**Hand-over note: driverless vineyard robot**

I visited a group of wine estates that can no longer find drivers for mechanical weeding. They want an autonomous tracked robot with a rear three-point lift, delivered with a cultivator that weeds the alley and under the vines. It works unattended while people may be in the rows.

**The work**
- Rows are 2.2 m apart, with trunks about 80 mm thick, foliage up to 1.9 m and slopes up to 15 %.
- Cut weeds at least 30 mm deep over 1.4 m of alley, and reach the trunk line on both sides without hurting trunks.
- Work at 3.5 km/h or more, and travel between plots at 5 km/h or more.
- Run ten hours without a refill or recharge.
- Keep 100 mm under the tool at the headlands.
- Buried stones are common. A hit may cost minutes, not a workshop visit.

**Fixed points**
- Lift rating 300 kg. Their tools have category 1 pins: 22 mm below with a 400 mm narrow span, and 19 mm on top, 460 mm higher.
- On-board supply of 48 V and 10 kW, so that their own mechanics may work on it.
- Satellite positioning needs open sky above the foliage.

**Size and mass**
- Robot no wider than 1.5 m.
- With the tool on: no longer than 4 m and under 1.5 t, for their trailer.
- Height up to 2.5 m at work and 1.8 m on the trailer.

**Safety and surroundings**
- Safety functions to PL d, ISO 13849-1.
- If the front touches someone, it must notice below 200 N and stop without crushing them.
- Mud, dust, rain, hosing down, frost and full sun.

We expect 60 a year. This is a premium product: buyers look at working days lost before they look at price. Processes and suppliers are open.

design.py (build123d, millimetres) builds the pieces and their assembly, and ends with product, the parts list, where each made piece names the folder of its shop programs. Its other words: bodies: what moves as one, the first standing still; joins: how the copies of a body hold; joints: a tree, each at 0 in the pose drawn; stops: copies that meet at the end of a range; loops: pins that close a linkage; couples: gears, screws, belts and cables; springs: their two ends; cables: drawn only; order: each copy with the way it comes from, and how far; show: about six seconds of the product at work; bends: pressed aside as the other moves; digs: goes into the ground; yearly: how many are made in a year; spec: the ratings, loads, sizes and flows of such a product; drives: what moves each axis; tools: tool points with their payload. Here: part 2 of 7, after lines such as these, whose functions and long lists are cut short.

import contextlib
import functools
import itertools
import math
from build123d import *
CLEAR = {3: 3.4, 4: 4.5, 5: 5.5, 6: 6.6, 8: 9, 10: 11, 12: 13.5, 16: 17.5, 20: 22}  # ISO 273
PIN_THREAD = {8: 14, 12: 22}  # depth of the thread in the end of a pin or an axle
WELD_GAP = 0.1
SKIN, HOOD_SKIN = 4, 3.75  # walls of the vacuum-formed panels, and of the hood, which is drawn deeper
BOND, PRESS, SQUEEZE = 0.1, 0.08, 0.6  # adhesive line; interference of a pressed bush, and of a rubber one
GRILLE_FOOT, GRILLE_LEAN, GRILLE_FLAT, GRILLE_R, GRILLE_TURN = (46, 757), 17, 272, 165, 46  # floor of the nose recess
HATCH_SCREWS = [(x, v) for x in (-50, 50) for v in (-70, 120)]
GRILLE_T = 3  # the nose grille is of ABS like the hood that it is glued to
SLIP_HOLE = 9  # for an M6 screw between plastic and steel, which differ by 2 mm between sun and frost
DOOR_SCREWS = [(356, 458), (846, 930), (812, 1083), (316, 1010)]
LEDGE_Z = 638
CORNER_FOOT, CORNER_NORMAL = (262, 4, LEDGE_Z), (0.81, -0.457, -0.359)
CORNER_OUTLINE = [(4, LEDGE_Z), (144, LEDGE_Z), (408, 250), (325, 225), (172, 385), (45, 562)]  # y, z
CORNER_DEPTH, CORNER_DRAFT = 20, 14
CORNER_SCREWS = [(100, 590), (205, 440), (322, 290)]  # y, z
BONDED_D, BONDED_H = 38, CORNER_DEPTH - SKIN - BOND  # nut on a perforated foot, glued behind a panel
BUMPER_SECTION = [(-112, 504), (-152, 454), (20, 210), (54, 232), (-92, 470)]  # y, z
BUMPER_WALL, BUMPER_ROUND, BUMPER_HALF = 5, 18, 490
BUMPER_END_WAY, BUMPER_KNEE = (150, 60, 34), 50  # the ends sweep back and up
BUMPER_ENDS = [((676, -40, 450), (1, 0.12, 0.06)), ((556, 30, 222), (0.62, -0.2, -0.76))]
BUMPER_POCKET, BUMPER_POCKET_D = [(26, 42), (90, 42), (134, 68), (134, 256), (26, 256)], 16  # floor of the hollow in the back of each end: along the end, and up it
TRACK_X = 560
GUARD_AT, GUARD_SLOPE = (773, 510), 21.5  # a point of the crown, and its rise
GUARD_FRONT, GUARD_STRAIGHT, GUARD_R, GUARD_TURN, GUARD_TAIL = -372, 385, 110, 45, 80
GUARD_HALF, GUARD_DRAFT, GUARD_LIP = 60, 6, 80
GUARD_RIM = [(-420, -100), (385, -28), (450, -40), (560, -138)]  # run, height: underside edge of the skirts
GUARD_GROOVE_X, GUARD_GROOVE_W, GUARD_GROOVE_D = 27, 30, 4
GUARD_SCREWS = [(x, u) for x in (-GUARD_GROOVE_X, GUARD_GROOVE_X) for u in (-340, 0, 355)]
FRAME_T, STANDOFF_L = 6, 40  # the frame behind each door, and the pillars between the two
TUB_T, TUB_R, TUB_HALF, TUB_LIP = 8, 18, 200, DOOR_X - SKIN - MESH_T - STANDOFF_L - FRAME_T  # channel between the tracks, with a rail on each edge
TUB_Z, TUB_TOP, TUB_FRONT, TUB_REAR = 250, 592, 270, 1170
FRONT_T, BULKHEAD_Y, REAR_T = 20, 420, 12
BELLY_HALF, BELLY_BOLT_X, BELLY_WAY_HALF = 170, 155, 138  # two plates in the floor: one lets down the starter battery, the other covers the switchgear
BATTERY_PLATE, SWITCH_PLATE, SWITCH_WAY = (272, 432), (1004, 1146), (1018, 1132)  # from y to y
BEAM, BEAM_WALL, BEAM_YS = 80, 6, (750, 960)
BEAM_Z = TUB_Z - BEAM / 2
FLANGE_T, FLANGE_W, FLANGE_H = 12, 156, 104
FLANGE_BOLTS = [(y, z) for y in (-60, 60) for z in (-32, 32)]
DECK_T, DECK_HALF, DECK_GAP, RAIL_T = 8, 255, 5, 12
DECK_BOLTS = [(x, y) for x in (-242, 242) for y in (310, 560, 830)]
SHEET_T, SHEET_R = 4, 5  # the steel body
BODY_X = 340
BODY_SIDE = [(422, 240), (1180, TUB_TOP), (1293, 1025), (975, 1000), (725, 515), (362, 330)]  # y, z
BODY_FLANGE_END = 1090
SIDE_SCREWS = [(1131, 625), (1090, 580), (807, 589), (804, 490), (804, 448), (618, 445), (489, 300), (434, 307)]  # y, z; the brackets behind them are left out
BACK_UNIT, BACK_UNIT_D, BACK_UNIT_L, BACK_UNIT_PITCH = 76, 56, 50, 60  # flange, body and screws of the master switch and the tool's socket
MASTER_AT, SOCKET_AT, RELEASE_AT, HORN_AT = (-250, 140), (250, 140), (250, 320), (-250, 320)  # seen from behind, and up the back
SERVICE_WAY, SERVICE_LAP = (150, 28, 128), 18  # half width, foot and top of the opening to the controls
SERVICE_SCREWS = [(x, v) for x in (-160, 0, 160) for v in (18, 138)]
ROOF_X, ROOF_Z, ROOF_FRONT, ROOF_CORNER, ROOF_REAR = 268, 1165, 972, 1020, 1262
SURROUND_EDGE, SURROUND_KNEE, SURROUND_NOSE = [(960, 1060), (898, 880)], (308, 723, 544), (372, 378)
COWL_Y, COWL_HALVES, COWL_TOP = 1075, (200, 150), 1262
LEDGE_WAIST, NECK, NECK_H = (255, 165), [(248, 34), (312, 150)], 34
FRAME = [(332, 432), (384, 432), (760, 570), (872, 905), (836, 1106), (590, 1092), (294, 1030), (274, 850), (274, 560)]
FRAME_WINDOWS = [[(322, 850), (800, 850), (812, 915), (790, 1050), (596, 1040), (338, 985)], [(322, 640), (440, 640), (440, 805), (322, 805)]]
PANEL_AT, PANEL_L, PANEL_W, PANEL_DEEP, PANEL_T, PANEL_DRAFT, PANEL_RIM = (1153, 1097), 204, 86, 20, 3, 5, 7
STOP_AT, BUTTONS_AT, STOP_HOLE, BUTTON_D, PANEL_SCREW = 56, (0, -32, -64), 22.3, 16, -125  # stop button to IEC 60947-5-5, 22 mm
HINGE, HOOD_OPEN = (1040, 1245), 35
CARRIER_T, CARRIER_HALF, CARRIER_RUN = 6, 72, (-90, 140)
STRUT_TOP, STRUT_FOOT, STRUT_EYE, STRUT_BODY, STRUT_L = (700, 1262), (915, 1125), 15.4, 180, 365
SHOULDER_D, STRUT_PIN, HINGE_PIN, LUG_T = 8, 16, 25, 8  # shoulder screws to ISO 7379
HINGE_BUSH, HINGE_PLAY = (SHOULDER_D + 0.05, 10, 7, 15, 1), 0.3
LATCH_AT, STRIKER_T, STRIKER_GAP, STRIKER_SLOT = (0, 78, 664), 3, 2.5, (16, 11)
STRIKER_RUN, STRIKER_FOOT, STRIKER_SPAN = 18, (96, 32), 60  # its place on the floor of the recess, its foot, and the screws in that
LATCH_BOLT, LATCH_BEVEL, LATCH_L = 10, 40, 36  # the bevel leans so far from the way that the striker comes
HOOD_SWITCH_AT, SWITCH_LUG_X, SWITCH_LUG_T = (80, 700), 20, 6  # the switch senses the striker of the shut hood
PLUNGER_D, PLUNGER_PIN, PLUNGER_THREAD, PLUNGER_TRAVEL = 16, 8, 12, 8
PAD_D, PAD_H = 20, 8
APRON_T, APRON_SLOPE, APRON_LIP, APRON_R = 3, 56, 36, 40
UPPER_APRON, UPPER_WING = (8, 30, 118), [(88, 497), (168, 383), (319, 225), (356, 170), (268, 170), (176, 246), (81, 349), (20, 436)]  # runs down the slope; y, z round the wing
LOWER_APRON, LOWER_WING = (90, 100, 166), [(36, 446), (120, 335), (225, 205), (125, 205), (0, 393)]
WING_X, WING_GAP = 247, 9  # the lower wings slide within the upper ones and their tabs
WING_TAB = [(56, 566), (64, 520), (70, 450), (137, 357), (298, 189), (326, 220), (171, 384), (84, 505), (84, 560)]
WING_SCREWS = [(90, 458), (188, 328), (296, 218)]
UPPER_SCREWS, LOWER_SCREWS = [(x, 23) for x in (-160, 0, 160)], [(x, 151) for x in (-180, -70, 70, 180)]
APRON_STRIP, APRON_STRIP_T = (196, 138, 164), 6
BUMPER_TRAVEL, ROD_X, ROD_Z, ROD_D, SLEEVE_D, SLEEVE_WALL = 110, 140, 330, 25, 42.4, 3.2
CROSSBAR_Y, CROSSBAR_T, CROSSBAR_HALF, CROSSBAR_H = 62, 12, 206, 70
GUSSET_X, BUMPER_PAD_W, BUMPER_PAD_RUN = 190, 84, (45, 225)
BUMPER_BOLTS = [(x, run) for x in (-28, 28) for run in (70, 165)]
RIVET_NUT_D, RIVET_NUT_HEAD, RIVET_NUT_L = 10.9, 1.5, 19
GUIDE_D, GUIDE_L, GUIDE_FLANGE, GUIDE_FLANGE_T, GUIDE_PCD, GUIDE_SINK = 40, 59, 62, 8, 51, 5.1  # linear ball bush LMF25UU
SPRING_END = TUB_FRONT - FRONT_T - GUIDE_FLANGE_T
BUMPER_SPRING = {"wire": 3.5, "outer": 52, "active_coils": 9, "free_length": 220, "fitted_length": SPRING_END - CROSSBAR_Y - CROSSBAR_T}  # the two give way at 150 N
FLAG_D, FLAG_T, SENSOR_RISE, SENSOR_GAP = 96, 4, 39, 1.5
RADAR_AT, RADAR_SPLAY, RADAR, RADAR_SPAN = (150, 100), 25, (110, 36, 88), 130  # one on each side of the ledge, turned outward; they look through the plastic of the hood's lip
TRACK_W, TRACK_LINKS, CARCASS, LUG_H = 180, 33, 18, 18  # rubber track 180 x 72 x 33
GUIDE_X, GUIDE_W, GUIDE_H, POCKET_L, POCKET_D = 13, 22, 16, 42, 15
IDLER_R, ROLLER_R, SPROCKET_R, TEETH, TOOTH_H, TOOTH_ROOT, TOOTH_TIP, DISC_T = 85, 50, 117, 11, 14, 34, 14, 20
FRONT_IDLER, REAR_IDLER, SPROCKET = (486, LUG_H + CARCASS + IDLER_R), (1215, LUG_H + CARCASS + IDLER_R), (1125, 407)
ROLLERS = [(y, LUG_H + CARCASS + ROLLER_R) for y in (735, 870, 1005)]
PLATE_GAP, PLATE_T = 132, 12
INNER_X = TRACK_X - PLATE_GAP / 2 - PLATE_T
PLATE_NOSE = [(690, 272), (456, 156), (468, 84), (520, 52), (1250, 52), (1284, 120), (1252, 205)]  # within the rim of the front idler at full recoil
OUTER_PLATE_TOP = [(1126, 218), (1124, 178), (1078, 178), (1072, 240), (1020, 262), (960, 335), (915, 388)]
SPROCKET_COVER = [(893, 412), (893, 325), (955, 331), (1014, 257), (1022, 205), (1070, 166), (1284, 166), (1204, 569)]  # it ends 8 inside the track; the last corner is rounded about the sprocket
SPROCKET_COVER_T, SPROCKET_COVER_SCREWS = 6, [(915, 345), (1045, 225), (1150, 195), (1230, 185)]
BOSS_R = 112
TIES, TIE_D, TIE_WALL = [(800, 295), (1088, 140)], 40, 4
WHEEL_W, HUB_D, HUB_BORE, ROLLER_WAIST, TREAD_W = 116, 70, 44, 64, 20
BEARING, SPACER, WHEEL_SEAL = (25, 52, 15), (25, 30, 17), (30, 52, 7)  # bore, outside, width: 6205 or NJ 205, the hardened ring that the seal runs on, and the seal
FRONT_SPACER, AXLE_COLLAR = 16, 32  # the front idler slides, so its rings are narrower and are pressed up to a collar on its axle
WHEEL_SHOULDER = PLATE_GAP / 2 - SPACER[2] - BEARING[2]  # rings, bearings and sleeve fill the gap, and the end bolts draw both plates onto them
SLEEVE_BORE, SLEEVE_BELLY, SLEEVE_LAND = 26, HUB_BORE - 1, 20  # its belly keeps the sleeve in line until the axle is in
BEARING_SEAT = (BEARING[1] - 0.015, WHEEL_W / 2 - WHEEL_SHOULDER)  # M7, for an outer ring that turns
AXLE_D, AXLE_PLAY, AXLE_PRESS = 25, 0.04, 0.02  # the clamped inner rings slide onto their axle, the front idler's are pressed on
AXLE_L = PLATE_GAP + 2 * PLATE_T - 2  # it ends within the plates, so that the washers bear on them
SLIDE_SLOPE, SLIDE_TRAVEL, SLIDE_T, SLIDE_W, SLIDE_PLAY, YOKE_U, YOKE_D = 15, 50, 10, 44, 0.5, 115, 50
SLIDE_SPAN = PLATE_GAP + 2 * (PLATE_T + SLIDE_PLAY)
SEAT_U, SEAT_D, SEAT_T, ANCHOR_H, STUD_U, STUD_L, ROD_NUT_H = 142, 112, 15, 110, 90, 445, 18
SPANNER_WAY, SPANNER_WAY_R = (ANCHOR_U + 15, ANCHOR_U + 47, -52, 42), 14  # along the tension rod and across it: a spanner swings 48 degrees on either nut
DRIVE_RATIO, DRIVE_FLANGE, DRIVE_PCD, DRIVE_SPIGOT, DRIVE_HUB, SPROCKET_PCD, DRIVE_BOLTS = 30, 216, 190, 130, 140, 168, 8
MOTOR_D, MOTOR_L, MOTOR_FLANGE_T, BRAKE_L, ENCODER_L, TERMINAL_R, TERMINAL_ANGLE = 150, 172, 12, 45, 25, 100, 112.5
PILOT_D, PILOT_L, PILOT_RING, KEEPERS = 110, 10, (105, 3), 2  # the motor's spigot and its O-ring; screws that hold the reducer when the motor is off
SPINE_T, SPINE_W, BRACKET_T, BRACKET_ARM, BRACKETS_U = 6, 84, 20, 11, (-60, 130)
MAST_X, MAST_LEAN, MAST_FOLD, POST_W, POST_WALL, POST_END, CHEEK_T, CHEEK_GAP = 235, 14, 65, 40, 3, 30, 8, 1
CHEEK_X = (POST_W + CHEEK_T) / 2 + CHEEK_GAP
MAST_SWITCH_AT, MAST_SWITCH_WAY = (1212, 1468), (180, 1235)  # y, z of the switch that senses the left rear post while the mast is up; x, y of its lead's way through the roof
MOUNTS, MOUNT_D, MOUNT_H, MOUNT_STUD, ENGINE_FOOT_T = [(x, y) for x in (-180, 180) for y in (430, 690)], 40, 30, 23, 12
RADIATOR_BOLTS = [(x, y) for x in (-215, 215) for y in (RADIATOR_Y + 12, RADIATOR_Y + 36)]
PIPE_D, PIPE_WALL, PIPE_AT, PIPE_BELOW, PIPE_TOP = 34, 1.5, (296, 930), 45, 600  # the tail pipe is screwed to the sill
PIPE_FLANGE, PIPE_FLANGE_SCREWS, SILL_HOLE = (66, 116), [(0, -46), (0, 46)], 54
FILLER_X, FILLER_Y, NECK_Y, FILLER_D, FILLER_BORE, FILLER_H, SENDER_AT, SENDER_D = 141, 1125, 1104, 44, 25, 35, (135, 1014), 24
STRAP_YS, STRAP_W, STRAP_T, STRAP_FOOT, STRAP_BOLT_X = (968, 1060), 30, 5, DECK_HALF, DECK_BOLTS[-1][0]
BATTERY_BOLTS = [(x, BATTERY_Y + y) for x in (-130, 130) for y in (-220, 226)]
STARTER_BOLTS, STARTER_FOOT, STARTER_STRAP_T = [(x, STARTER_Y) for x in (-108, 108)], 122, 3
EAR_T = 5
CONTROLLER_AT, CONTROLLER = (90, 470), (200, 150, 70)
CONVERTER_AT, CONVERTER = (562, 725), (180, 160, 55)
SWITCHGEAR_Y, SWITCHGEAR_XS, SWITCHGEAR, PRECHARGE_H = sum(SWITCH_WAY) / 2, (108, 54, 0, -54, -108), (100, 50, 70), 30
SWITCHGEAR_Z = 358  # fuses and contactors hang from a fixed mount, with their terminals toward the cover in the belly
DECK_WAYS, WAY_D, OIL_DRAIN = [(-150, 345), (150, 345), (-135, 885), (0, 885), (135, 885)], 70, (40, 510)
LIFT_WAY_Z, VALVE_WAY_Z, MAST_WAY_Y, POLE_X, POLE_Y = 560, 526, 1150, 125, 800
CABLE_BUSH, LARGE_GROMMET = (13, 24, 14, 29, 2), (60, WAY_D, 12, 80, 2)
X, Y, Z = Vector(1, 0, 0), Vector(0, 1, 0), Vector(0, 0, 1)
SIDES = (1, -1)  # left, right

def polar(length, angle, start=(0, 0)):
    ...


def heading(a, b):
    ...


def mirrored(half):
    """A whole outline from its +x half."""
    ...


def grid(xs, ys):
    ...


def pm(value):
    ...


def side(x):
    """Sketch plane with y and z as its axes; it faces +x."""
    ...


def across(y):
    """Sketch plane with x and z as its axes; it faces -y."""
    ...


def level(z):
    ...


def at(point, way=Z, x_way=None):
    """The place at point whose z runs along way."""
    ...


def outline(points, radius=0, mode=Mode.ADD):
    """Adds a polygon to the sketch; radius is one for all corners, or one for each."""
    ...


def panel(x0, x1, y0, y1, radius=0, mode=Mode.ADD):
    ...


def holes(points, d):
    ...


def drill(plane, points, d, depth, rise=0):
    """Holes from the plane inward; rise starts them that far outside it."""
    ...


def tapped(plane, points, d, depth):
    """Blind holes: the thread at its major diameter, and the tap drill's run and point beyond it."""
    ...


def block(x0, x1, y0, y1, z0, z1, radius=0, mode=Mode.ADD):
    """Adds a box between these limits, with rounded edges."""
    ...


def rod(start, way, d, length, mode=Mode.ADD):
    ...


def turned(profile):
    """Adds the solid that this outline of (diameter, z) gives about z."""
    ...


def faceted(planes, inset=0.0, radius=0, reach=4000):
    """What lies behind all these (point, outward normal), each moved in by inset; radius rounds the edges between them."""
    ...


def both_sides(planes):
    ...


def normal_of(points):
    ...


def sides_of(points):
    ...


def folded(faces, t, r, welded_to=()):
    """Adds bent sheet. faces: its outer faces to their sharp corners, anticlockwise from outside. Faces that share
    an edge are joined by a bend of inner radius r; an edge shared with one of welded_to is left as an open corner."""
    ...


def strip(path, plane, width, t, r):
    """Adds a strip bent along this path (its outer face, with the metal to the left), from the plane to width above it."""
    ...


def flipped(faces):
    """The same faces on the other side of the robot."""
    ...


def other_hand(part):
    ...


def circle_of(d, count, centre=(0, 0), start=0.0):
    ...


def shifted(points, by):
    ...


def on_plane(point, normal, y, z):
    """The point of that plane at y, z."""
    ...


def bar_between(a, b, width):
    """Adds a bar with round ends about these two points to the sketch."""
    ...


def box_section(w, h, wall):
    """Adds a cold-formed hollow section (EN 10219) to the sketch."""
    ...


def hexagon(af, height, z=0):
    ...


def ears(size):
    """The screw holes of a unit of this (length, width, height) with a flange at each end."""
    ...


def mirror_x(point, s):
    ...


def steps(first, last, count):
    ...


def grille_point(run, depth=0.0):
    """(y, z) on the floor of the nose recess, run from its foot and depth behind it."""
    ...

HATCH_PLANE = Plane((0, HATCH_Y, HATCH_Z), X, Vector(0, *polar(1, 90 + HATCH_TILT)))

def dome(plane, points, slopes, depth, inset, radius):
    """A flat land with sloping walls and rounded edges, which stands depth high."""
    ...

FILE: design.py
CORNER_FACE = [on_plane(CORNER_FOOT, CORNER_NORMAL, *p) for p in reversed(CORNER_OUTLINE)]
CORNER_PLANE = Plane(CORNER_FOOT, Vector(CORNER_FACE[-2]) - Vector(CORNER_FOOT), CORNER_NORMAL)


def corner_form(inset):
    with BuildSketch() as land:
        outline([tuple(CORNER_PLANE.to_local_coords(Vector(p)))[:2] for p in CORNER_FACE])
        offset(amount=-CORNER_DEPTH * math.tan(math.radians(CORNER_DRAFT)) - 1, kind=Kind.INTERSECTION)
    middle = land.face().center()
    points = sorted(((v.X, v.Y) for v in land.vertices()), key=lambda p: math.atan2(p[1] - middle.Y, p[0] - middle.X))
    return dome(CORNER_PLANE.offset(CORNER_DEPTH), points, [90 - CORNER_DRAFT] * len(points), CORNER_DEPTH + 10, inset, 11)


@functools.cache
def make_left_corner():
    with BuildPart() as corner:
        add(corner_form(0))
        add(corner_form(SKIN), mode=Mode.SUBTRACT)
        split(bisect_by=CORNER_PLANE.offset(BOND), keep=Keep.TOP)
    return corner.part


def make_right_corner():
    return other_hand(make_left_corner())


BUMPER_BACK = Plane((0, *BUMPER_SECTION[3]), -X, (Vector(0, *BUMPER_SECTION[4]) - Vector(0, *BUMPER_SECTION[3])).cross(X))


@functools.cache
def bumper_form(inset):
    way = Vector(BUMPER_END_WAY).normalized()
    back = Vector(0, way.Y, way.Z).normalized()
    knee = Axis(X * BUMPER_HALF + back * (max(back.dot(Vector(0, *p)) for p in BUMPER_SECTION) + BUMPER_KNEE), X.cross(back))
    swing, angle = Axis((0, 0, 0), knee.direction), math.degrees(math.acos(way.X))
    with BuildSketch(side(BUMPER_HALF)) as section:
        outline(BUMPER_SECTION, BUMPER_ROUND)
        if inset:
            offset(amount=-inset)
    with BuildPart() as form:
        extrude(section.sketch.face(), BUMPER_HALF, -X)
        revolve(section.sketch.face(), knee, angle)
        extrude(section.sketch.face().rotate(knee, angle), 400, way)
        for point, normal in BUMPER_ENDS:
            split(bisect_by=Plane(point, z_dir=normal).offset(-inset), keep=Keep.BOTTOM)
        ends = [f for f in form.faces() if any((f.normal_at() - Vector(n).normalized()).length < 1e-4 for _, n in BUMPER_ENDS)]
        fillet([e for e in form.edges() if any(e in f.edges() for f in ends)], 11 - inset)
        heel, inward = (Vector(BUMPER_HALF, *BUMPER_SECTION[3]) - knee.position).rotate(swing, angle) + knee.position, -BUMPER_BACK.z_dir.rotate(swing, angle)
        add(dome(Plane(heel, way, inward).offset(BUMPER_POCKET_D), BUMPER_POCKET, [50] * len(BUMPER_POCKET), BUMPER_POCKET_D + 10, -inset, 10), mode=Mode.SUBTRACT)
        mirror(about=Plane.YZ)
    return form.part


def make_bumper():
    with BuildPart() as bumper:
        add(bumper_form(0))
        add(bumper_form(BUMPER_WALL), mode=Mode.SUBTRACT)
        drill(BUMPER_BACK, [p for s in SIDES for p in shifted(BUMPER_BOLTS, (s * GUSSET_X, 0))], RIVET_NUT_D, 2 * BUMPER_WALL, 1)
    return bumper.part


GUARD_PLANE = Plane((0, *GUARD_AT), X, Vector(0, *polar(1, 90 + GUARD_SLOPE)))


def guard_slab(inset, half):
    """What lies under the guard's crown: a straight run, an arc over the sprocket and the tail."""
    centre, r = (GUARD_STRAIGHT, -GUARD_R), GUARD_R - inset
    tail = polar(GUARD_TAIL + 60, -GUARD_TURN, polar(r, 90 - GUARD_TURN, centre))
    with BuildPart() as slab:
        with BuildSketch(side(0)):
            with BuildLine():
                Polyline(polar(r, 90 - GUARD_TURN, centre), tail, (tail[0], -200 - inset), (-500, -200 - inset), (-500, -inset), (GUARD_STRAIGHT, -inset))
                ThreePointArc(*(polar(r, 90 - a, centre) for a in steps(0, GUARD_TURN, 2)))
            make_face()
        extrude(amount=half, both=True)
    return slab.part


@functools.cache
def guard_form(inset):
    """Along y from the middle screws, with the crown on z = 0."""
    skirt, nose = Vector(*polar(1, GUARD_DRAFT)), Vector(*polar(1, 2 * GUARD_DRAFT))
    walls = both_sides([((GUARD_HALF, 0, 0), (skirt.X, 0, skirt.Y)), ((0, GUARD_FRONT, 0), (0, -nose.X, nose.Y))])
    with BuildPart() as form:
        add(guard_slab(inset, 200) & faceted(walls, inset))
        fillet([e for e in form.edges() if e.center().Z > -150 and e.center().Y < 540 and (abs(e.center().X) > 1 or e.center().Y < 0)], 12 - inset)
        for x in pm(GUARD_GROOVE_X):
            groove = [((x + s * GUARD_GROOVE_W / 2, 0, 0), (s * 0.6, 0, -0.8)) for s in SIDES] + [((0, GUARD_FRONT + 14, 0), (0, -0.6, -0.8)), ((0, 0, -GUARD_GROOVE_D), -Z), ((0, 0, 6), Z)]
            add(faceted(groove, -inset) & faceted([((0, 0, 6), Z), ((0, 450, 0), Y), *(((x + s * GUARD_GROOVE_X * 0.95, 0, 0), X * s) for s in SIDES)]), mode=Mode.SUBTRACT)
        with BuildSketch(side(0)):
            outline([(-470, -210), (600, -210), (600, GUARD_RIM[-1][1]), *GUARD_RIM[::-1], (-470, GUARD_RIM[0][1])])
            offset(amount=SKIN - inset + 0.01)
        extrude(amount=130, both=True)
    return form.part


def guard_trim():
    with BuildSketch(level(50)) as trim:
        panel(-GUARD_LIP, GUARD_LIP, GUARD_FRONT - 32, polar(GUARD_TAIL, -GUARD_TURN, polar(GUARD_R, 90 - GUARD_TURN, (GUARD_STRAIGHT, 0)))[0], 22)
    return Solid.extrude(trim.sketch.face(), -Z * 240)


def make_track_guard():
    with BuildPart() as guard:
        add(guard_form(0))
        add(guard_trim(), mode=Mode.INTERSECT)
        add(guard_form(SKIN), mode=Mode.SUBTRACT)
        drill(level(0), GUARD_SCREWS, SLIP_HOLE, 20)
    return guard.part


# ---------------------------------------------------------------- chassis and steel body
MOTOR_WAY = polar(TERMINAL_R, TERMINAL_ANGLE, SPROCKET)
ROD_HOLES = [(x, ROD_Z) for x in pm(ROD_X)]
SENSOR_HOLES = [(x, ROD_Z + SENSOR_RISE) for x in pm(ROD_X)]
CONTROLLER_SCREWS = [(s * CONTROLLER_AT[0] + v, CONTROLLER_AT[1] + u) for s in SIDES for u, v in ears(CONTROLLER)]
SWITCHGEAR_SCREWS = [(x, SWITCHGEAR_Y + u) for x in SWITCHGEAR_XS for u in pm(SWITCHGEAR[0] / 2 - 10)]
GUIDE_SCREWS = [p for hole in ROD_HOLES for p in circle_of(GUIDE_PCD, 4, hole, 45)]
BELLY_BOLTS = {span: grid(pm(BELLY_BOLT_X), (span[0] + 26, span[1] - 26)) for span in (BATTERY_PLATE, SWITCH_PLATE)}
STRAP_BOLTS = grid(pm(STRAP_BOLT_X), STRAP_YS)


def make_tub():
    with BuildPart() as tub:
        strip(mirrored([(-TUB_HALF, TUB_TOP - RAIL_T), (-TUB_HALF, TUB_Z)]), across(TUB_REAR), TUB_REAR - TUB_FRONT, TUB_T, TUB_R)
        with BuildSketch(level(TUB_Z)):
            panel(-BELLY_WAY_HALF, BELLY_WAY_HALF, TUB_FRONT - 20, BULKHEAD_Y - 2, 8)
            panel(-BELLY_WAY_HALF, BELLY_WAY_HALF, *SWITCH_WAY, 8)
        extrude(amount=TUB_T, mode=Mode.SUBTRACT)
        drill(level(TUB_Z + TUB_T), [*BATTERY_BOLTS, *BELLY_BOLTS[BATTERY_PLATE], *BELLY_BOLTS[SWITCH_PLATE]], 8, TUB_T)
        drill(level(TUB_Z + TUB_T), [(0, BULKHEAD_Y + 70), OIL_DRAIN], 20, TUB_T)  # drain, and the way of the sump's hose
        drill(side(TUB_HALF), [MOTOR_WAY], WAY_D, 2 * TUB_HALF)
    return tub.part


def make_deck_rail():
    """The left one; turned over, it is the right one."""
    with BuildPart() as rail:
        with BuildSketch():
            panel(TUB_HALF - TUB_T - 4, TUB_LIP, TUB_FRONT, TUB_REAR)
            holes([(x, y) for x, y in (*DECK_BOLTS, *STRAP_BOLTS) if x > 0], 8)
        extrude(amount=RAIL_T / 2, both=True)
    return rail.part


def belly_plate(span, threads, drain):
    with BuildPart() as plate:
        with BuildSketch(level(TUB_Z)):
            panel(-BELLY_HALF, BELLY_HALF, *span, 12)
            holes(BELLY_BOLTS[span], CLEAR[8])
            if threads:
                holes(threads, 8)
            holes([(x, drain) for x in pm(81)], 10)  # drains
        extrude(amount=-TUB_T)
    return plate.part


def make_battery_plate():
    return belly_plate(BATTERY_PLATE, STARTER_BOLTS, TUB_FRONT + 30)


def make_switchgear_plate():
    """A plain cover: no lead ends on it."""
    return belly_plate(SWITCH_PLATE, [], SWITCH_WAY[0] + 6)


def make_switchgear_mount():
    with BuildPart() as mount:
        with BuildSketch(level(SWITCHGEAR_Z)):
            with Locations((0, SWITCHGEAR_Y)):
                Rectangle(2 * (TUB_HALF - TUB_T - WELD_GAP), SWITCHGEAR[0] + 4)
            holes(SWITCHGEAR_SCREWS, 6)
        extrude(amount=TUB_T)
    return mount.part


def make_front_plate():
    top = LEDGE_Z - SHEET_T
    with BuildPart() as plate:
        with BuildSketch(across(TUB_FRONT)):
            outline(mirrored([(TUB_HALF + 6, TUB_Z - 6), (TUB_HALF + 6, TUB_TOP - 70), (DECK_HALF, TUB_TOP - 20), (DECK_HALF, top)]), [30, 10, 10, 0, 0, 10, 10, 30])
            holes(ROD_HOLES, GUIDE_D)
            holes(GUIDE_SCREWS, 5)
        extrude(amount=FRONT_T)
    return plate.part


def make_bulkhead():
    half = TUB_HALF - TUB_T - WELD_GAP
    with BuildPart() as bulkhead:
        with BuildSketch(across(BULKHEAD_Y + TUB_T)):
            panel(-half, half, TUB_Z + TUB_T + WELD_GAP, TUB_TOP - 110, [TUB_R, TUB_R, 4, 4])
            holes(ROD_HOLES, GUIDE_D)
            holes(GUIDE_SCREWS, 5)
            holes(SENSOR_HOLES, 12)
        extrude(amount=TUB_T)
    return bulkhead.part


def make_rear_plate():
    with BuildPart() as plate:
        with BuildSketch(across(TUB_REAR + REAR_T)):
            panel(-TUB_HALF - 10, TUB_HALF + 10, TUB_Z - 6, TUB_TOP, [30, 30, 6, 6])
            holes(CONTROLLER_SCREWS, 6)
            holes([(0, LIFT_WAY_Z), (0, VALVE_WAY_Z)], CABLE_BUSH[1])
        extrude(amount=REAR_T)
    return plate.part


def make_tube(w, h, wall, length):
    """Along x, about its middle."""
    with BuildPart() as tube:
        with BuildSketch(side(0)):
            box_section(w, h, wall)
        extrude(amount=length / 2, both=True)
    return tube.part


def make_cross_beam():
    return make_tube(BEAM, BEAM, BEAM_WALL, 2 * (INNER_X - FLANGE_T))


def make_beam_flange():
    with BuildPart() as flange:
        with BuildSketch(side(0)):
            RectangleRounded(FLANGE_W, FLANGE_H, 14)
            holes(FLANGE_BOLTS, CLEAR[12])
            holes([(0, 0)], 20)  # vent
        extrude(amount=FLANGE_T / 2, both=True)
    return flange.part


def make_deck():
    with BuildPart() as deck:
        with BuildSketch(level(TUB_TOP)):
            panel(-DECK_HALF, DECK_HALF, TUB_FRONT + DECK_GAP, TUB_REAR - DECK_GAP, 12)
            holes([*DECK_BOLTS, *STRAP_BOLTS], CLEAR[8])
            holes(MOUNTS, 8)
            holes(DECK_WAYS, WAY_D)
            panel(-70, 70, MOUNTS[0][1] + 20, MOUNTS[1][1] - 20, 40, Mode.SUBTRACT)  # under the sump
        extrude(amount=DECK_T)
    return deck.part


SILL_FRONT, SILL_REAR, WAIST_REAR, WAIST_FRONT, KNEE, TOE = ((BODY_X, *p) for p in BODY_SIDE)
ROOF_SLOPE = (WAIST_REAR[2] - WAIST_FRONT[2]) / (WAIST_REAR[1] - WAIST_FRONT[1])
SILL_WAY = (Vector(SILL_REAR) - Vector(SILL_FRONT)).normalized()


def roof_z(y):
    return ROOF_Z + (y - ROOF_CORNER) * ROOF_SLOPE


def sill_z(y):
    return SILL_FRONT[2] + (y - SILL_FRONT[1]) * SILL_WAY.Z / SILL_WAY.Y


EAVE_FRONT, EAVE_REAR = ((ROOF_X, y, roof_z(y)) for y in (ROOF_CORNER, ROOF_REAR))
SURROUND_NORMAL = tuple(normal_of([KNEE, WAIST_FRONT, EAVE_FRONT]))
ROOF_NOSE, SURROUND_BEND = on_plane(KNEE, SURROUND_NORMAL, ROOF_FRONT, roof_z(ROOF_FRONT)), on_plane(KNEE, SURROUND_NORMAL, *SURROUND_KNEE[1:])
SIDE_FACES = [[SILL_FRONT, SILL_REAR, WAIST_REAR, WAIST_FRONT, KNEE, TOE], [WAIST_FRONT, WAIST_REAR, EAVE_REAR, EAVE_FRONT],
              [SILL_REAR, SILL_FRONT, (TUB_HALF + WELD_GAP, *SILL_FRONT[1:]), (TUB_HALF + WELD_GAP, BODY_FLANGE_END, sill_z(BODY_FLANGE_END))]]
SURROUND_FACES = [[KNEE, WAIST_FRONT, EAVE_FRONT, ROOF_NOSE, *(on_plane(KNEE, SURROUND_NORMAL, *p) for p in SURROUND_EDGE), SURROUND_BEND],
                  [TOE, KNEE, SURROUND_BEND, on_plane(KNEE, tuple(normal_of([TOE, KNEE, SURROUND_BEND])), *SURROUND_NOSE)]]
BACK_FACES = [mirrored([WAIST_REAR, SILL_REAR]), mirrored([EAVE_REAR, WAIST_REAR]), mirrored([ROOF_NOSE, EAVE_FRONT, EAVE_REAR])]
ROOF_PLANE = Plane((0, ROOF_CORNER, ROOF_Z), X, normal_of(BACK_FACES[2]))
ROOF_WAYS = [*((x, MAST_WAY_Y - ROOF_CORNER) for x in pm(MAST_X)), (MAST_SWITCH_WAY[0], MAST_SWITCH_WAY[1] - ROOF_CORNER)]
LOWER_BACK, UPPER_BACK = (Plane((0, *foot[1:]), -X, normal_of(face)) for foot, face in zip((SILL_REAR, WAIST_REAR), BACK_FACES))
BACK_UNIT_SCREWS = grid(pm(BACK_UNIT_PITCH / 2), pm(BACK_UNIT_PITCH / 2))
PANEL_NORMAL = normal_of(SIDE_FACES[1])
PANEL_PLANES = {s: Plane(mirror_x(on_plane(WAIST_REAR, tuple(PANEL_NORMAL), *PANEL_AT), s), (0, 1, ROOF_SLOPE), mirror_x(tuple(PANEL_NORMAL), s)) for s in SIDES}
SILL_PLANE = Plane((*PIPE_AT, sill_z(PIPE_AT[1])), X, normal_of(SIDE_FACES[2]))  # its underside, about the tail pipe


@functools.cache
def make_left_side():
    with BuildPart() as wall:
        folded(SIDE_FACES, SHEET_T, SHEET_R, [*SURROUND_FACES, *BACK_FACES])
        with BuildSketch(PANEL_PLANES[1]):
            RectangleRounded(PANEL_L + 0.6, PANEL_W + 0.6, 30.3)
        extrude(amount=-SHEET_T, mode=Mode.SUBTRACT)
        drill(SILL_PLANE, [(0, 0)], SILL_HOLE, SHEET_T, 1)  # exhaust on the left, drain on the right
        drill(SILL_PLANE, PIPE_FLANGE_SCREWS, 6, SHEET_T, 1)
        drill(side(BODY_X), SIDE_SCREWS, 6, SHEET_T, 1)
        drill(PANEL_PLANES[1], [(PANEL_SCREW, 0)], 6, SHEET_T, 1)
    return wall.part


def make_right_side():
    return other_hand(make_left_side())


@functools.cache
def make_left_surround():
    with BuildPart() as surround:
        folded(SURROUND_FACES, SHEET_T, SHEET_R, [*SIDE_FACES, *BACK_FACES])
    return surround.part


def make_right_surround():
    return other_hand(make_left_surround())


def make_back():
    beside = [*SIDE_FACES, *SURROUND_FACES]
    with BuildPart() as back:
        folded(BACK_FACES, SHEET_T, SHEET_R, [*beside, *flipped(beside)])
        drill(ROOF_PLANE, ROOF_WAYS, CABLE_BUSH[1], SHEET_T, 1)
        drill(ROOF_PLANE, [(FILLER_X, FILLER_Y - ROOF_CORNER)], FILLER_D + 1, SHEET_T, 1)
        drill(ROOF_PLANE, circle_of(FILLER_D + 26, 3, (FILLER_X, FILLER_Y - ROOF_CORNER)), 4, SHEET_T, 1)
        for point in (MASTER_AT, SOCKET_AT, HORN_AT):
            drill(LOWER_BACK, [point], BACK_UNIT_D + 1, SHEET_T, 1)
            drill(LOWER_BACK, shifted(BACK_UNIT_SCREWS, point), 4, SHEET_T, 1)
        drill(LOWER_BACK, [RELEASE_AT], BUTTON_D + 0.3, SHEET_T, 1)
        with BuildSketch(UPPER_BACK):
            panel(-SERVICE_WAY[0], *SERVICE_WAY, 12)
            with Locations(*SERVICE_SCREWS):
                Circle(2)
        extrude(amount=-SHEET_T, mode=Mode.SUBTRACT)
    return back.part


def make_service_cover():
    half, foot, top = SERVICE_WAY
    with BuildPart() as cover:
        with BuildSketch(UPPER_BACK):
            panel(-half - SERVICE_LAP, half + SERVICE_LAP, foot - SERVICE_LAP, top + SERVICE_LAP, 8)
            holes(SERVICE_SCREWS, CLEAR[4])
        extrude(amount=3)
    return cover.part


def make_cowl():
    with BuildPart() as cowl:
        with BuildSketch(across(COWL_Y + SHEET_T)):
            outline(mirrored([(COWL_HALVES[0], roof_z(COWL_Y + SHEET_T)), (COWL_HALVES[1], COWL_TOP)]), [0, 12, 12, 0])
        extrude(amount=SHEET_T)
    return cowl.part


CHIN_LOW, LEDGE_SIDE, LEDGE_NOSE = CORNER_FACE[0], CORNER_FACE[-2], CORNER_FACE[-1]
APRON_PLANE = Plane((0, *CHIN_LOW[1:]), -X, Vector(0, *polar(1, 90 + APRON_SLOPE)))  # its y runs down the slope
NOSE_FACES = [mirrored([LEDGE_NOSE, LEDGE_SIDE, (*LEDGE_WAIST, LEDGE_Z), (LEDGE_WAIST[0], TUB_FRONT, LEDGE_Z)]), mirrored([CHIN_LOW, LEDGE_NOSE]),
              mirrored([tuple(APRON_PLANE.from_local_coords((-APRON_STRIP[0], APRON_LIP))), CHIN_LOW])]

RADAR_HOLES = [(x, 0) for x in pm(RADAR_SPAN / 2)]
RADAR_BOLTS = [polar(x, s * RADAR_SPLAY, mirror_x(RADAR_AT, s)) for s in SIDES for x, _ in RADAR_HOLES]
CORNER_SPOTS = [on_plane(CORNER_FOOT, CORNER_NORMAL, *p) for p in CORNER_SCREWS]


def make_chin():
    with BuildPart() as chin:
        folded(NOSE_FACES, SHEET_T, SHEET_R, [CORNER_FACE, *flipped([CORNER_FACE])])
        drill(APRON_PLANE, UPPER_SCREWS, CLEAR[6], SHEET_T, 1)
        drill(level(LEDGE_Z), [*RADIATOR_BOLTS, *RADAR_BOLTS], CLEAR[6], SHEET_T)
    return chin.part


@functools.cache
def make_left_corner_plate():
    with BuildPart() as plate:
        folded([CORNER_FACE], SHEET_T, SHEET_R, NOSE_FACES)
        for point in CORNER_SPOTS:
            drill(Plane(point, z_dir=CORNER_NORMAL), [(0, 0)], SLIP_HOLE, SHEET_T, 1)
    return plate.part


def make_right_corner_plate():
    return other_hand(make_left_corner_plate())


def make_neck():
    with BuildPart() as neck:
        strip(mirrored(NECK[::-1])[::-1], level(LEDGE_Z), NECK_H, SHEET_T, 4 * SHEET_R)
    return neck.part


CONVERTER_SCREWS = [(CONVERTER_AT[0] + v, CONVERTER_AT[1] + u) for u, v in ears(CONVERTER)]


def make_door_frame():
    with BuildPart() as frame:
        with BuildSketch(side(0)):
            outline(FRAME, 15)
            for window in FRAME_WINDOWS:
                outline(window, 20, Mode.SUBTRACT)
            holes([*CONVERTER_SCREWS, *DOOR_SCREWS], 6)
        extrude(amount=FRAME_T / 2, both=True)
    return frame.part


def pan_form(inset):
    """The pan as a solid, inset from its back."""
    shrink = inset * math.tan(math.radians(45 - PANEL_DRAFT / 2))
    with BuildPart() as form:
        with BuildSketch(level(inset)):
            RectangleRounded(PANEL_L - 2 * shrink, PANEL_W - 2 * shrink, 30 - shrink)
        extrude(amount=-PANEL_DEEP - PANEL_T, taper=PANEL_DRAFT)
        fillet(form.edges().group_by(Axis.Z)[0], 8 - inset)
        block(-PANEL_L, PANEL_L, -PANEL_W, PANEL_W, inset, 40)
    return form.part


def pan_trim():
    with BuildSketch(level(10)) as trim:
        RectangleRounded(PANEL_L + 2 * PANEL_RIM, PANEL_W + 2 * PANEL_RIM, 30 + PANEL_RIM)
    return Solid.extrude(trim.sketch.face(), -Z * 50)


def make_control_pan():
    with BuildPart() as pan:
        add(pan_form(0))
        add(pan_trim(), mode=Mode.INTERSECT)
        add(pan_form(PANEL_T), mode=Mode.SUBTRACT)
        drill(level(-PANEL_DEEP), [(STOP_AT, 0)], STOP_HOLE, PANEL_T)
        drill(level(-PANEL_DEEP), [(x, 0) for x in BUTTONS_AT], BUTTON_D + 0.3, PANEL_T)
    return pan.part


# ---------------------------------------------------------------- hood fittings
def make_hood_carrier():
    web = [tuple(HATCH_PLANE.from_local_coords((CARRIER_HALF, run, -HOOD_SKIN))) for run in CARRIER_RUN]
    heel = polar(math.hypot(COWL_Y - HINGE[0], 10), math.degrees(math.atan2(10, COWL_Y - HINGE[0])) + HOOD_OPEN, HINGE)  # meets the cowl when open
    leg = [web[1], web[0], *((CARRIER_HALF, *p) for p in [(web[0][1], 1268), (STRUT_TOP[0] - 10, 1242), (HINGE[0] + 4, 1225), (HINGE[0] + 20, 1236), heel, (web[1][1] + 6, 1286)])]
    with BuildPart() as carrier:
        folded([mirrored(web), leg, *flipped([leg])], CARRIER_T, 1.5 * CARRIER_T)
        drill(HATCH_PLANE, HATCH_SCREWS, 6, SKIN + CARRIER_T)
        drill(side(CARRIER_HALF), [HINGE, STRUT_TOP], 6, 2 * CARRIER_HALF)
    return carrier.part

def make_hinge_lug():
    edge = ROOF_FRONT - 1
    with BuildPart() as lug:
        with BuildSketch(side(0)):
            outline([(COWL_Y, roof_z(COWL_Y)), (COWL_Y, COWL_TOP), (HINGE[0] - 15, COWL_TOP + 4), (STRUT_FOOT[0] - 20, STRUT_FOOT[1] + 8), (STRUT_FOOT[0] - 14, STRUT_FOOT[1] - 18),
                     (STRUT_FOOT[0] + 20, STRUT_FOOT[1] - 18), (edge, roof_z(edge) - 14), (edge, roof_z(edge))], [0, 4, 15, 10, 10, 10, 0, 0])
            holes([HINGE], HINGE_BUSH[1])
            holes([STRUT_FOOT], 6)
        extrude(amount=LUG_T / 2, both=True)
    return lug.part


STRIKER_DEPTH = SKIN + GRILLE_T + 2 * BOND + BONDED_H
STRIKER_PLANE = Plane((LATCH_AT[0], *grille_point(STRIKER_RUN, STRIKER_DEPTH)), X, (0, *polar(1, -GRILLE_LEAN)))  # it faces the engine
STRIKER_SCREWS = [(x, 0) for x in pm(STRIKER_SPAN / 2)]
LATCH_PLACE = at((LATCH_AT[0] - STRIKER_T / 2 - STRIKER_GAP - PLUNGER_THREAD, *LATCH_AT[1:]), -X, (0, *polar(1, heading(HINGE, LATCH_AT[1:]) - 90)))


def make_striker_foot():
    with BuildPart() as foot:
        with BuildSketch(STRIKER_PLANE):
            RectangleRounded(*STRIKER_FOOT, 6)
            holes(STRIKER_SCREWS, SLIP_HOLE)
        extrude(amount=SHEET_T)
    return foot.part


def make_striker():
    _, y, z = LATCH_AT
    root = [grille_point(STRIKER_RUN + run, STRIKER_DEPTH + SHEET_T) for run in pm(STRIKER_FOOT[1] / 2)]
    with BuildPart() as striker:
        with BuildSketch(side(0)):
            outline([*root, (y - 16, LEDGE_Z + PAD_H), (y + 16, LEDGE_Z + PAD_H), (y + 26, z + 90)], [0, 0, 3, 3, 20])
            with Locations((y, z)):
                SlotOverall(*STRIKER_SLOT, mode=Mode.SUBTRACT)
        extrude(amount=STRIKER_T / 2, both=True)
    return striker.part


def make_latch_lug():
    with BuildPart() as lug:
        with BuildSketch(side(0)):
            outline([(LATCH_AT[1] + 12, LEDGE_Z), (LATCH_AT[1] + 50, LEDGE_Z), (LATCH_AT[1] + 50, LATCH_AT[2]), (LATCH_AT[1] + 16, LATCH_AT[2] + 18),
                     (LATCH_AT[1] - 18, LATCH_AT[2] + 18), (LATCH_AT[1] - 18, LEDGE_Z + PAD_H + 1), (LATCH_AT[1] + 12, LEDGE_Z + PAD_H + 1)], [0, 0, 8, 8, 10, 4, 0])
            holes([LATCH_AT[1:]], PLUNGER_D)
        extrude(amount=PLUNGER_THREAD / 2, both=True)
    return lug.part


def make_switch_lug():
    y, z = HOOD_SWITCH_AT
    with BuildPart() as lug:
        with BuildSketch(side(SWITCH_LUG_X)):
            outline([(y - 16, LEDGE_Z), (y + 40, LEDGE_Z), (y + 18, z + 18), (y - 16, z + 18)], [0, 0, 10, 10])
            holes([HOOD_SWITCH_AT], 12)
        extrude(amount=SWITCH_LUG_T)
    return lug.part


def make_mast_switch_lug():
    """It stands on the inner plate of the left mast foot."""
    y, z = MAST_SWITCH_AT
    with BuildPart() as lug:
        with BuildSketch(side(MAST_X - CHEEK_X - CHEEK_T / 2)):
            panel(y - 18, y + 18, z - 30, z + 16, [0, 0, 10, 10])
            holes([MAST_SWITCH_AT], 12)
        extrude(amount=-SWITCH_LUG_T)
    return lug.part


def make_latch_body():
    with BuildPart() as body:
        hexagon(19, 8)
        rod((0, 0, -PLUNGER_THREAD), Z, PLUNGER_D, PLUNGER_THREAD + LATCH_L)
        drill(level(LATCH_L), [(0, 0)], LATCH_BOLT + 0.06, LATCH_L + PLUNGER_THREAD)
    return body.part


def make_latch_bolt():
    """Its bevel faces +x."""
    with BuildPart() as bolt:
        rod((0, 0, -PLUNGER_THREAD - PLUNGER_TRAVEL), Z, LATCH_BOLT, PLUNGER_THREAD + PLUNGER_TRAVEL + LATCH_L)
        lean = Vector(*polar(1, LATCH_BEVEL))
        split(bisect_by=Plane((LATCH_BOLT / 2, 0, -PLUNGER_THREAD - 1), z_dir=(lean.Y, 0, -lean.X)), keep=Keep.BOTTOM)
    return bolt.part


def make_release_body():
    with BuildPart() as body:
        turned([(6.06, 6), (20, 6), (22, 0), (BUTTON_D, 0), (BUTTON_D, -16), (12, -16), (12, -30), (6.06, -30)])
    return body.part


def make_release_knob():
    with BuildPart() as knob:
        turned([(0, -30), (6, -30), (6, 6.1), (14, 6.1), (14, 22), (36, 28), (36, 34), (28, 38), (0, 38)])
        drill(level(38), [(0, 0)], 16, 1)  # lock cylinder
        block(-1.2, 1.2, -4.5, 4.5, 20, 38, mode=Mode.SUBTRACT)
    return knob.part


# ---------------------------------------------------------------- aprons and bumper carrier
LOWER_APRON_PLANE = APRON_PLANE.offset(-APRON_T - 0.5)
PAD_PLANE = BUMPER_BACK.offset(RIVET_NUT_HEAD)
ROD_START, ROD_END = CROSSBAR_Y + CROSSBAR_T, BULKHEAD_Y + TUB_T + GUIDE_FLANGE_T


def apron(plane, x, runs, wing_edge, screws, wing_screws=()):
    """Rubber sheet on this plane, with a wing turned back at x on each side."""
    outer = plane.offset(APRON_T)
    top, a, b = (tuple(outer.from_local_coords((-half, run))) for half, run in zip((x - APRON_T - APRON_R - 4, x, x), runs))
    wing = [a, b, *((x, *p) for p in reversed(wing_edge))]
    with BuildPart() as sheet:
        folded([mirrored([b, a, top]), wing, *flipped([wing])], APRON_T, APRON_R)
        drill(outer, screws, CLEAR[6], APRON_T, 1)
        if wing_screws:
            drill(side(x), wing_screws, CLEAR[6], 2 * x)
    return sheet.part


def make_upper_apron():
    return apron(APRON_PLANE, WING_X, UPPER_APRON, UPPER_WING, UPPER_SCREWS, WING_SCREWS)


def make_lower_apron():
    return apron(LOWER_APRON_PLANE, WING_X - WING_GAP, LOWER_APRON, LOWER_WING, LOWER_SCREWS)


def make_wing_tab():
    """Its top lies against the inside of the chin."""
    rise = heading(CHIN_LOW[1:], LEDGE_NOSE[1:])
    on_chin = [polar(SHEET_T, rise - 90, polar(run, rise, CHIN_LOW[1:])) for run in (60, 12)]
    with BuildPart() as tab:
        with BuildSketch(side(0)):
            outline([*on_chin, *WING_TAB], [0, 0, *[8] * len(WING_TAB)])
            holes(WING_SCREWS, 6)
        extrude(amount=SHEET_T / 2, both=True)
    return tab.part


def make_apron_strip():
    with BuildPart() as bar:
        with BuildSketch(LOWER_APRON_PLANE):
            panel(-APRON_STRIP[0], *APRON_STRIP, 3)
            holes(LOWER_SCREWS, 6)
        extrude(amount=-APRON_STRIP_T)
    return bar.part


def make_bumper_pad():
    with BuildPart() as pad:
        with BuildSketch(PAD_PLANE):
            panel(-BUMPER_PAD_W / 2, BUMPER_PAD_W / 2, *BUMPER_PAD_RUN, 10)
            holes(BUMPER_BOLTS, CLEAR[8])
        extrude(amount=SHEET_T)
    return pad.part


def make_bumper_gusset():
    on_pad = [tuple(PAD_PLANE.from_local_coords((0, run, SHEET_T)))[1:] for run in (BUMPER_PAD_RUN[1] - 25, BUMPER_PAD_RUN[0] + 10)]
    on_strip = [tuple(LOWER_APRON_PLANE.from_local_coords((0, run, -APRON_STRIP_T)))[1:] for run in APRON_STRIP[1:]]
    with BuildPart() as gusset:
        with BuildSketch(side(0)):
            outline([*on_pad, (CROSSBAR_Y, ROD_Z - CROSSBAR_H / 2 + 6), (CROSSBAR_Y, ROD_Z + CROSSBAR_H / 2 - 6), *on_strip])
        extrude(amount=CROSSBAR_T / 2, both=True)
    return gusset.part


def make_bumper_crossbar():
    with BuildPart() as bar:
        with BuildSketch(across(ROD_START)):
            panel(-CROSSBAR_HALF, CROSSBAR_HALF, ROD_Z - CROSSBAR_H / 2, ROD_Z + CROSSBAR_H / 2, 6)
            holes(ROD_HOLES, CLEAR[12])
        extrude(amount=CROSSBAR_T)
    return bar.part


def make_guide_bar(d, length):
    """Ground bar, tapped at both ends."""
    with BuildPart() as guide:
        turned([(0, 0), (d - 2, 0), (d, 1), (d, length - 1), (d - 2, length), (0, length)])
        tapped(level(length), [(0, 0)], 12, PIN_THREAD[12])
        tapped(level(0).reverse(), [(0, 0)], 12, PIN_THREAD[12])
    return guide.part


def make_bumper_rod():
    """Its hard chrome brings it up to 25 h6."""
    return make_guide_bar(ROD_D - 0.04, ROD_END - ROD_START)


def make_stop_sleeve():
    """It meets the front bush at the end of the stroke."""
    return make_ring(SLEEVE_D, SLEEVE_D - 2 * SLEEVE_WALL, SPRING_END - BUMPER_TRAVEL - ROD_START)


def make_ring(outside, bore, length):
    with BuildPart() as ring:
        with BuildSketch():
            Circle(outside / 2)
            holes([(0, 0)], bore)
        extrude(amount=length)
    return ring.part


def make_radar():
    width, depth, height = RADAR
    with BuildPart() as radar:
        with BuildSketch():
            RectangleRounded(RADAR_SPAN + 20, depth, 6)
            holes(RADAR_HOLES, CLEAR[6])
        extrude(amount=EAR_T)
        block(-width / 2, width / 2, -depth / 2, depth / 2, 1, height, 4)
    return radar.part


def make_rod_flag():
    return make_ring(FLAG_D, CLEAR[12], FLAG_T)


def make_spring(spring):
    return make_ring(spring["outer"], spring["outer"] - 2 * spring["wire"], spring["fitted_length"])


def make_bumper_spring():
    return make_spring(BUMPER_SPRING)


# ---------------------------------------------------------------- track units (built about the track's middle plane, x = 0)
WHEELS = [(FRONT_IDLER, IDLER_R), (REAR_IDLER, IDLER_R), (SPROCKET, SPROCKET_R)]
RUN_NORMALS = [math.degrees(math.atan2(b[1] - a[1], b[0] - a[0]) - math.acos((r - q) / math.dist(a, b))) % 360 for (a, r), (b, q) in sides_of(WHEELS)]
SLIDE_WAY = Vector(0, *polar(1, SLIDE_SLOPE))
DRIVE_HOLES, KEEPER_HOLES = circle_of(DRIVE_PCD, DRIVE_BOLTS), circle_of(DRIVE_PCD, KEEPERS, start=TERMINAL_ANGLE - 90)


def track_loop(rise):
    """The face inside the line that runs rise outside the wheels."""
    edges = []
    for k, ((centre, r), (ahead, q)) in enumerate(sides_of(WHEELS)):
        first, wrap = RUN_NORMALS[k - 1], (RUN_NORMALS[k] - RUN_NORMALS[k - 1]) % 360
        edges.append(Edge.make_three_point_arc(*((0, *polar(r + rise, a, centre)) for a in steps(first, first + wrap, 2))))
        edges.append(Edge.make_line((0, *polar(r + rise, RUN_NORMALS[k], centre)), (0, *polar(q + rise, RUN_NORMALS[k], ahead))))
    return Face(Wire(edges))


def track_place(links):
    """The place on the cords, so many links on from where the track meets the sprocket; z points outward."""
    stretches = []
    for k in (2, 0, 1):
        (centre, r), (ahead, q) = sides_of(WHEELS)[k]
        r, q = r + CARCASS / 2, q + CARCASS / 2
        stretches.append((math.radians((RUN_NORMALS[k] - RUN_NORMALS[k - 1]) % 360) * r, centre, r, RUN_NORMALS[k - 1], True))
        stretches.append((math.dist(polar(r, RUN_NORMALS[k], centre), polar(q, RUN_NORMALS[k], ahead)), centre, r, RUN_NORMALS[k], False))
    run = links % TRACK_LINKS / TRACK_LINKS * sum(s[0] for s in stretches)
    for length, centre, r, normal, curved in stretches:
        if run <= length:
            normal += math.degrees(run / r) * curved
            return at((0, *polar(0 if curved else run, normal + 90, polar(r, normal, centre))), (0, *polar(1, normal)), X)
        run -= length


def make_track():
    half = TRACK_W / 2
    with BuildPart() as lug:  # half a chevron
        with BuildSketch(level(CARCASS / 2 - 5)):
            outline([(2, -24), (38, 1), (half - 0.5, 8), (half - 0.5, 24), (33, 16), (2, -7)])
        extrude(amount=LUG_H + 5)
    with BuildPart() as guides:
        for s in SIDES:
            with BuildSketch(side(s * (GUIDE_X + GUIDE_W / 2))):
                outline(mirrored([(8, -CARCASS / 2 - GUIDE_H), (15, 2 - CARCASS / 2)]))
            extrude(amount=GUIDE_W / 2, both=True)
    pocket = Solid.make_box(2 * GUIDE_X - 1, POCKET_L, POCKET_D + 5, Plane((0.5 - GUIDE_X, -POCKET_L / 2, -CARCASS / 2 - 5)))
    lugs = [track_place(k / 4 + 0.1) * (lug.part.mirror(Plane.YZ) if k % 2 else lug.part) for k in range(4 * TRACK_LINKS)]
    with BuildPart() as track:
        extrude(track_loop(CARCASS) - track_loop(0), half, both=True)
        add([*lugs, *(track_place(k + 0.5) * guides.part for k in range(TRACK_LINKS))])
        add([track_place(k) * pocket for k in range(TRACK_LINKS)], mode=Mode.SUBTRACT)
        split(bisect_by=Plane.XY, keep=Keep.TOP)
    return track.part


def slide_point(u):
    return polar(u, SLIDE_SLOPE, FRONT_IDLER)


def track_plate_cuts():
    """The fork in which the front axle and the yoke slide, and the seats of the fixed axles."""
    with BuildSketch(mode=Mode.PRIVATE) as fork:
        bar_between(slide_point(-80), slide_point(YOKE_U + SLIDE_TRAVEL + SLIDE_PLAY / 2), AXLE_D + SLIDE_PLAY)
    add(fork.sketch, mode=Mode.SUBTRACT)
    holes([REAR_IDLER, *ROLLERS], AXLE_D)
    holes(TIES, 10)  # vents


def spanner_way(grown=0.0):
    """The outline of the window beside the tension rod's nuts, and the radius of its corners."""
    u0, u1, v0, v1 = (size + way * grown for size, way in zip(SPANNER_WAY, (-1, 1, -1, 1)))
    return [polar(v, SLIDE_SLOPE + 90, slide_point(u)) for u, v in ((u0, v0), (u1, v0), (u1, v1), (u0, v1))], SPANNER_WAY_R + grown


def make_outer_plate():
    with BuildPart() as plate:
        with BuildSketch(side(0)):
            outline([*PLATE_NOSE, *OUTER_PLATE_TOP], 12)
            track_plate_cuts()
            outline(*spanner_way(), Mode.SUBTRACT)
            holes(SPROCKET_COVER_SCREWS, 8)
        extrude(amount=PLATE_T / 2, both=True)
    return plate.part


def make_window_plug():
    """It lies flush in the spanner's window and keeps the mud out."""
    with BuildPart() as plug:
        with BuildSketch(side(0)):
            outline(*spanner_way(SQUEEZE))
        extrude(amount=PLATE_T / 2, both=True)
    return plug.part


def make_inner_plate():
    with BuildPart() as plate:
        with BuildSketch(side(0)):
            outline([*PLATE_NOSE, polar(BOSS_R, 0, SPROCKET), SPROCKET, polar(BOSS_R, 125, SPROCKET)], [12] * len(PLATE_NOSE) + [0, 0, 0])
            with Locations(SPROCKET):
                Circle(BOSS_R)
            track_plate_cuts()
            holes([SPROCKET], DRIVE_SPIGOT + 0.4)
            holes(shifted([*DRIVE_HOLES, *KEEPER_HOLES], SPROCKET), CLEAR[10])
            holes([p for y in BEAM_YS for p in shifted(FLANGE_BOLTS, (y, BEAM_Z))], 12)
        extrude(amount=PLATE_T / 2, both=True)
    return plate.part


def make_track_tie():
    return make_ring(TIE_D, TIE_D - 2 * TIE_WALL, PLATE_GAP)


def make_spring_anchor():
    with BuildPart() as anchor:
        with BuildSketch():
            Rectangle(PLATE_GAP, ANCHOR_H)
            holes([(0, 0)], CLEAR[20])
        extrude(amount=PLATE_T)
    return anchor.part


SPINE_TOP = -SKIN - GUARD_GROOVE_D


def make_guard_spine():
    runs = [u for _, u in GUARD_SCREWS]
    with BuildPart() as spine:
        with BuildSketch(level(SPINE_TOP)):
            panel(-SPINE_W / 2, SPINE_W / 2, min(runs) - 12, max(runs) + 12, 10)
            holes(GUARD_SCREWS, 6)
        extrude(amount=-SPINE_T)
    return spine.part


def guard_bracket(u):
    """From the inner plate, round the edge of the track and under the guard's rim to the spine; +x is outward."""
    (u0, h0), (u1, h1) = GUARD_RIM[:2]
    arm, plate, post, top = h0 + (h1 - h0) * (u - u0) / (u1 - u0) - 4, INNER_X - TRACK_X, -TRACK_W / 2 - 8, SPINE_TOP - SPINE_T
    with BuildPart() as bracket:
        with BuildSketch(across(0)):
            outline([(post - 34, arm), (post - 34, arm - 125), (plate, arm - 140), (plate, arm - 100), (post, arm - 92), (post, arm - BRACKET_ARM), (-42, arm - BRACKET_ARM), (-16, top - 14),
                     (20, top - 14), (20, top), (-36, top), (-52, arm)], [16, 10, 0, 0, 6, 6, 10, 10, 4, 0, 0, 5])
        extrude(amount=BRACKET_T / 2, both=True)
    return bracket.part


def make_front_guard_bracket():
    return guard_bracket(BRACKETS_U[0])


def make_rear_guard_bracket():
    return guard_bracket(BRACKETS_U[1])


def make_sprocket():
    with BuildPart() as sprocket:
        with BuildSketch():
            Circle(SPROCKET_R)
            with PolarLocations(0, TEETH):
                outline([(SPROCKET_R - 4, -TOOTH_ROOT / 2 - 2), (SPROCKET_R + TOOTH_H, -TOOTH_TIP / 2), (SPROCKET_R + TOOTH_H, TOOTH_TIP / 2), (SPROCKET_R - 4, TOOTH_ROOT / 2 + 2)], [0, 5, 5, 0])
            holes([(0, 0)], DRIVE_HUB + 0.4)
            holes(circle_of(SPROCKET_PCD, DRIVE_BOLTS), CLEAR[10])
        extrude(amount=DISC_T / 2, both=True)
    return sprocket.part


def make_sprocket_cover():
    """It closes the sprocket's side, and lies within the track's loop. The gap ahead of it, above the outer plate, is still open."""
    with BuildPart() as cover:
        with BuildSketch(side(0)):
            outline(SPROCKET_COVER, [12] * (len(SPROCKET_COVER) - 1) + [SPROCKET_R - 8])
            holes(SPROCKET_COVER_SCREWS, CLEAR[8])
        extrude(amount=SPROCKET_COVER_T / 2, both=True)
    return cover.part


def wheel(outside):
    """Turned from this half of its outside, with a seat for a bearing and its seal at each end."""
    end, seat = WHEEL_W / 2, BEARING_SEAT[0]
    half = [*outside, (seat + 1, end), (seat, end - 0.5), (seat, WHEEL_SHOULDER), (HUB_BORE, WHEEL_SHOULDER)]
    with BuildPart() as body:
        turned([*half, *((d, -z) for d, z in reversed(half))])
    return body.part


def make_idler_hub():
    return wheel([(HUB_D, WHEEL_W / 2 - 1), (HUB_D - 2, WHEEL_W / 2)])


def make_roller():
    inner = WHEEL_W / 2 - TREAD_W
    return wheel([(ROLLER_WAIST, inner), (2 * ROLLER_R, inner), (2 * ROLLER_R, WHEEL_W / 2 - 2), (2 * ROLLER_R - 4, WHEEL_W / 2)])


def make_idler_disc():
    with BuildPart() as disc:
        with BuildSketch():
            Circle(IDLER_R)
            holes([(0, 0)], HUB_D + 0.4)
        extrude(amount=DISC_T / 2, both=True)
    return disc.part


def make_axle():
    return make_guide_bar(AXLE_D - AXLE_PLAY, AXLE_L)


def front_axle(seat):
    end = SLIDE_SPAN / 2
    half = [(AXLE_COLLAR, WHEEL_SHOULDER), (seat, WHEEL_SHOULDER), (seat, end - 1 - (seat - AXLE_D) / 2), (AXLE_D - 2, end), (0, end)]
    with BuildPart() as axle:
        turned([*half, *((d, -z) for d, z in reversed(half))])
        for way in (Z, -Z):
            tapped(Plane(way * end, z_dir=way), [(0, 0)], 12, PIN_THREAD[12])
    return axle.part


def make_front_axle():
    """At full recoil it bends with 370 MPa, a little over half of its yield."""
    return front_axle(AXLE_D + AXLE_PRESS)


def make_axle_sleeve():
    """It stands between the inner rings, so that the end bolts do not load the balls or rollers."""
    half = [(SLEEVE_BELLY, SLEEVE_LAND / 2), (AXLE_COLLAR, SLEEVE_LAND), (AXLE_COLLAR, WHEEL_SHOULDER), (SLEEVE_BORE, WHEEL_SHOULDER)]
    with BuildPart() as sleeve:
        turned([*half, *((d, -z) for d, z in reversed(half))])
    return sleeve.part


def make_yoke():
    shoulder, end = PLATE_GAP / 2 - SLIDE_PLAY, SLIDE_SPAN / 2
    half = [(YOKE_D, shoulder), (AXLE_D, shoulder), (AXLE_D, end - 1), (AXLE_D - 2, end), (0, end)]
    with BuildPart() as yoke:
        turned([*half, *((d, -z) for d, z in reversed(half))])
        for way in (Z, -Z):
            tapped(Plane(way * end, z_dir=way), [(0, 0)], 12, PIN_THREAD[12])
        drill(side(YOKE_D / 2), [(0, 0)], 20, YOKE_D)
    return yoke.part


def make_wheel_spacer():
    return make_ring(SPACER[1], SPACER[0], SPACER[2])


def make_front_wheel_spacer():
    return make_ring(SPACER[1], SPACER[0], FRONT_SPACER)
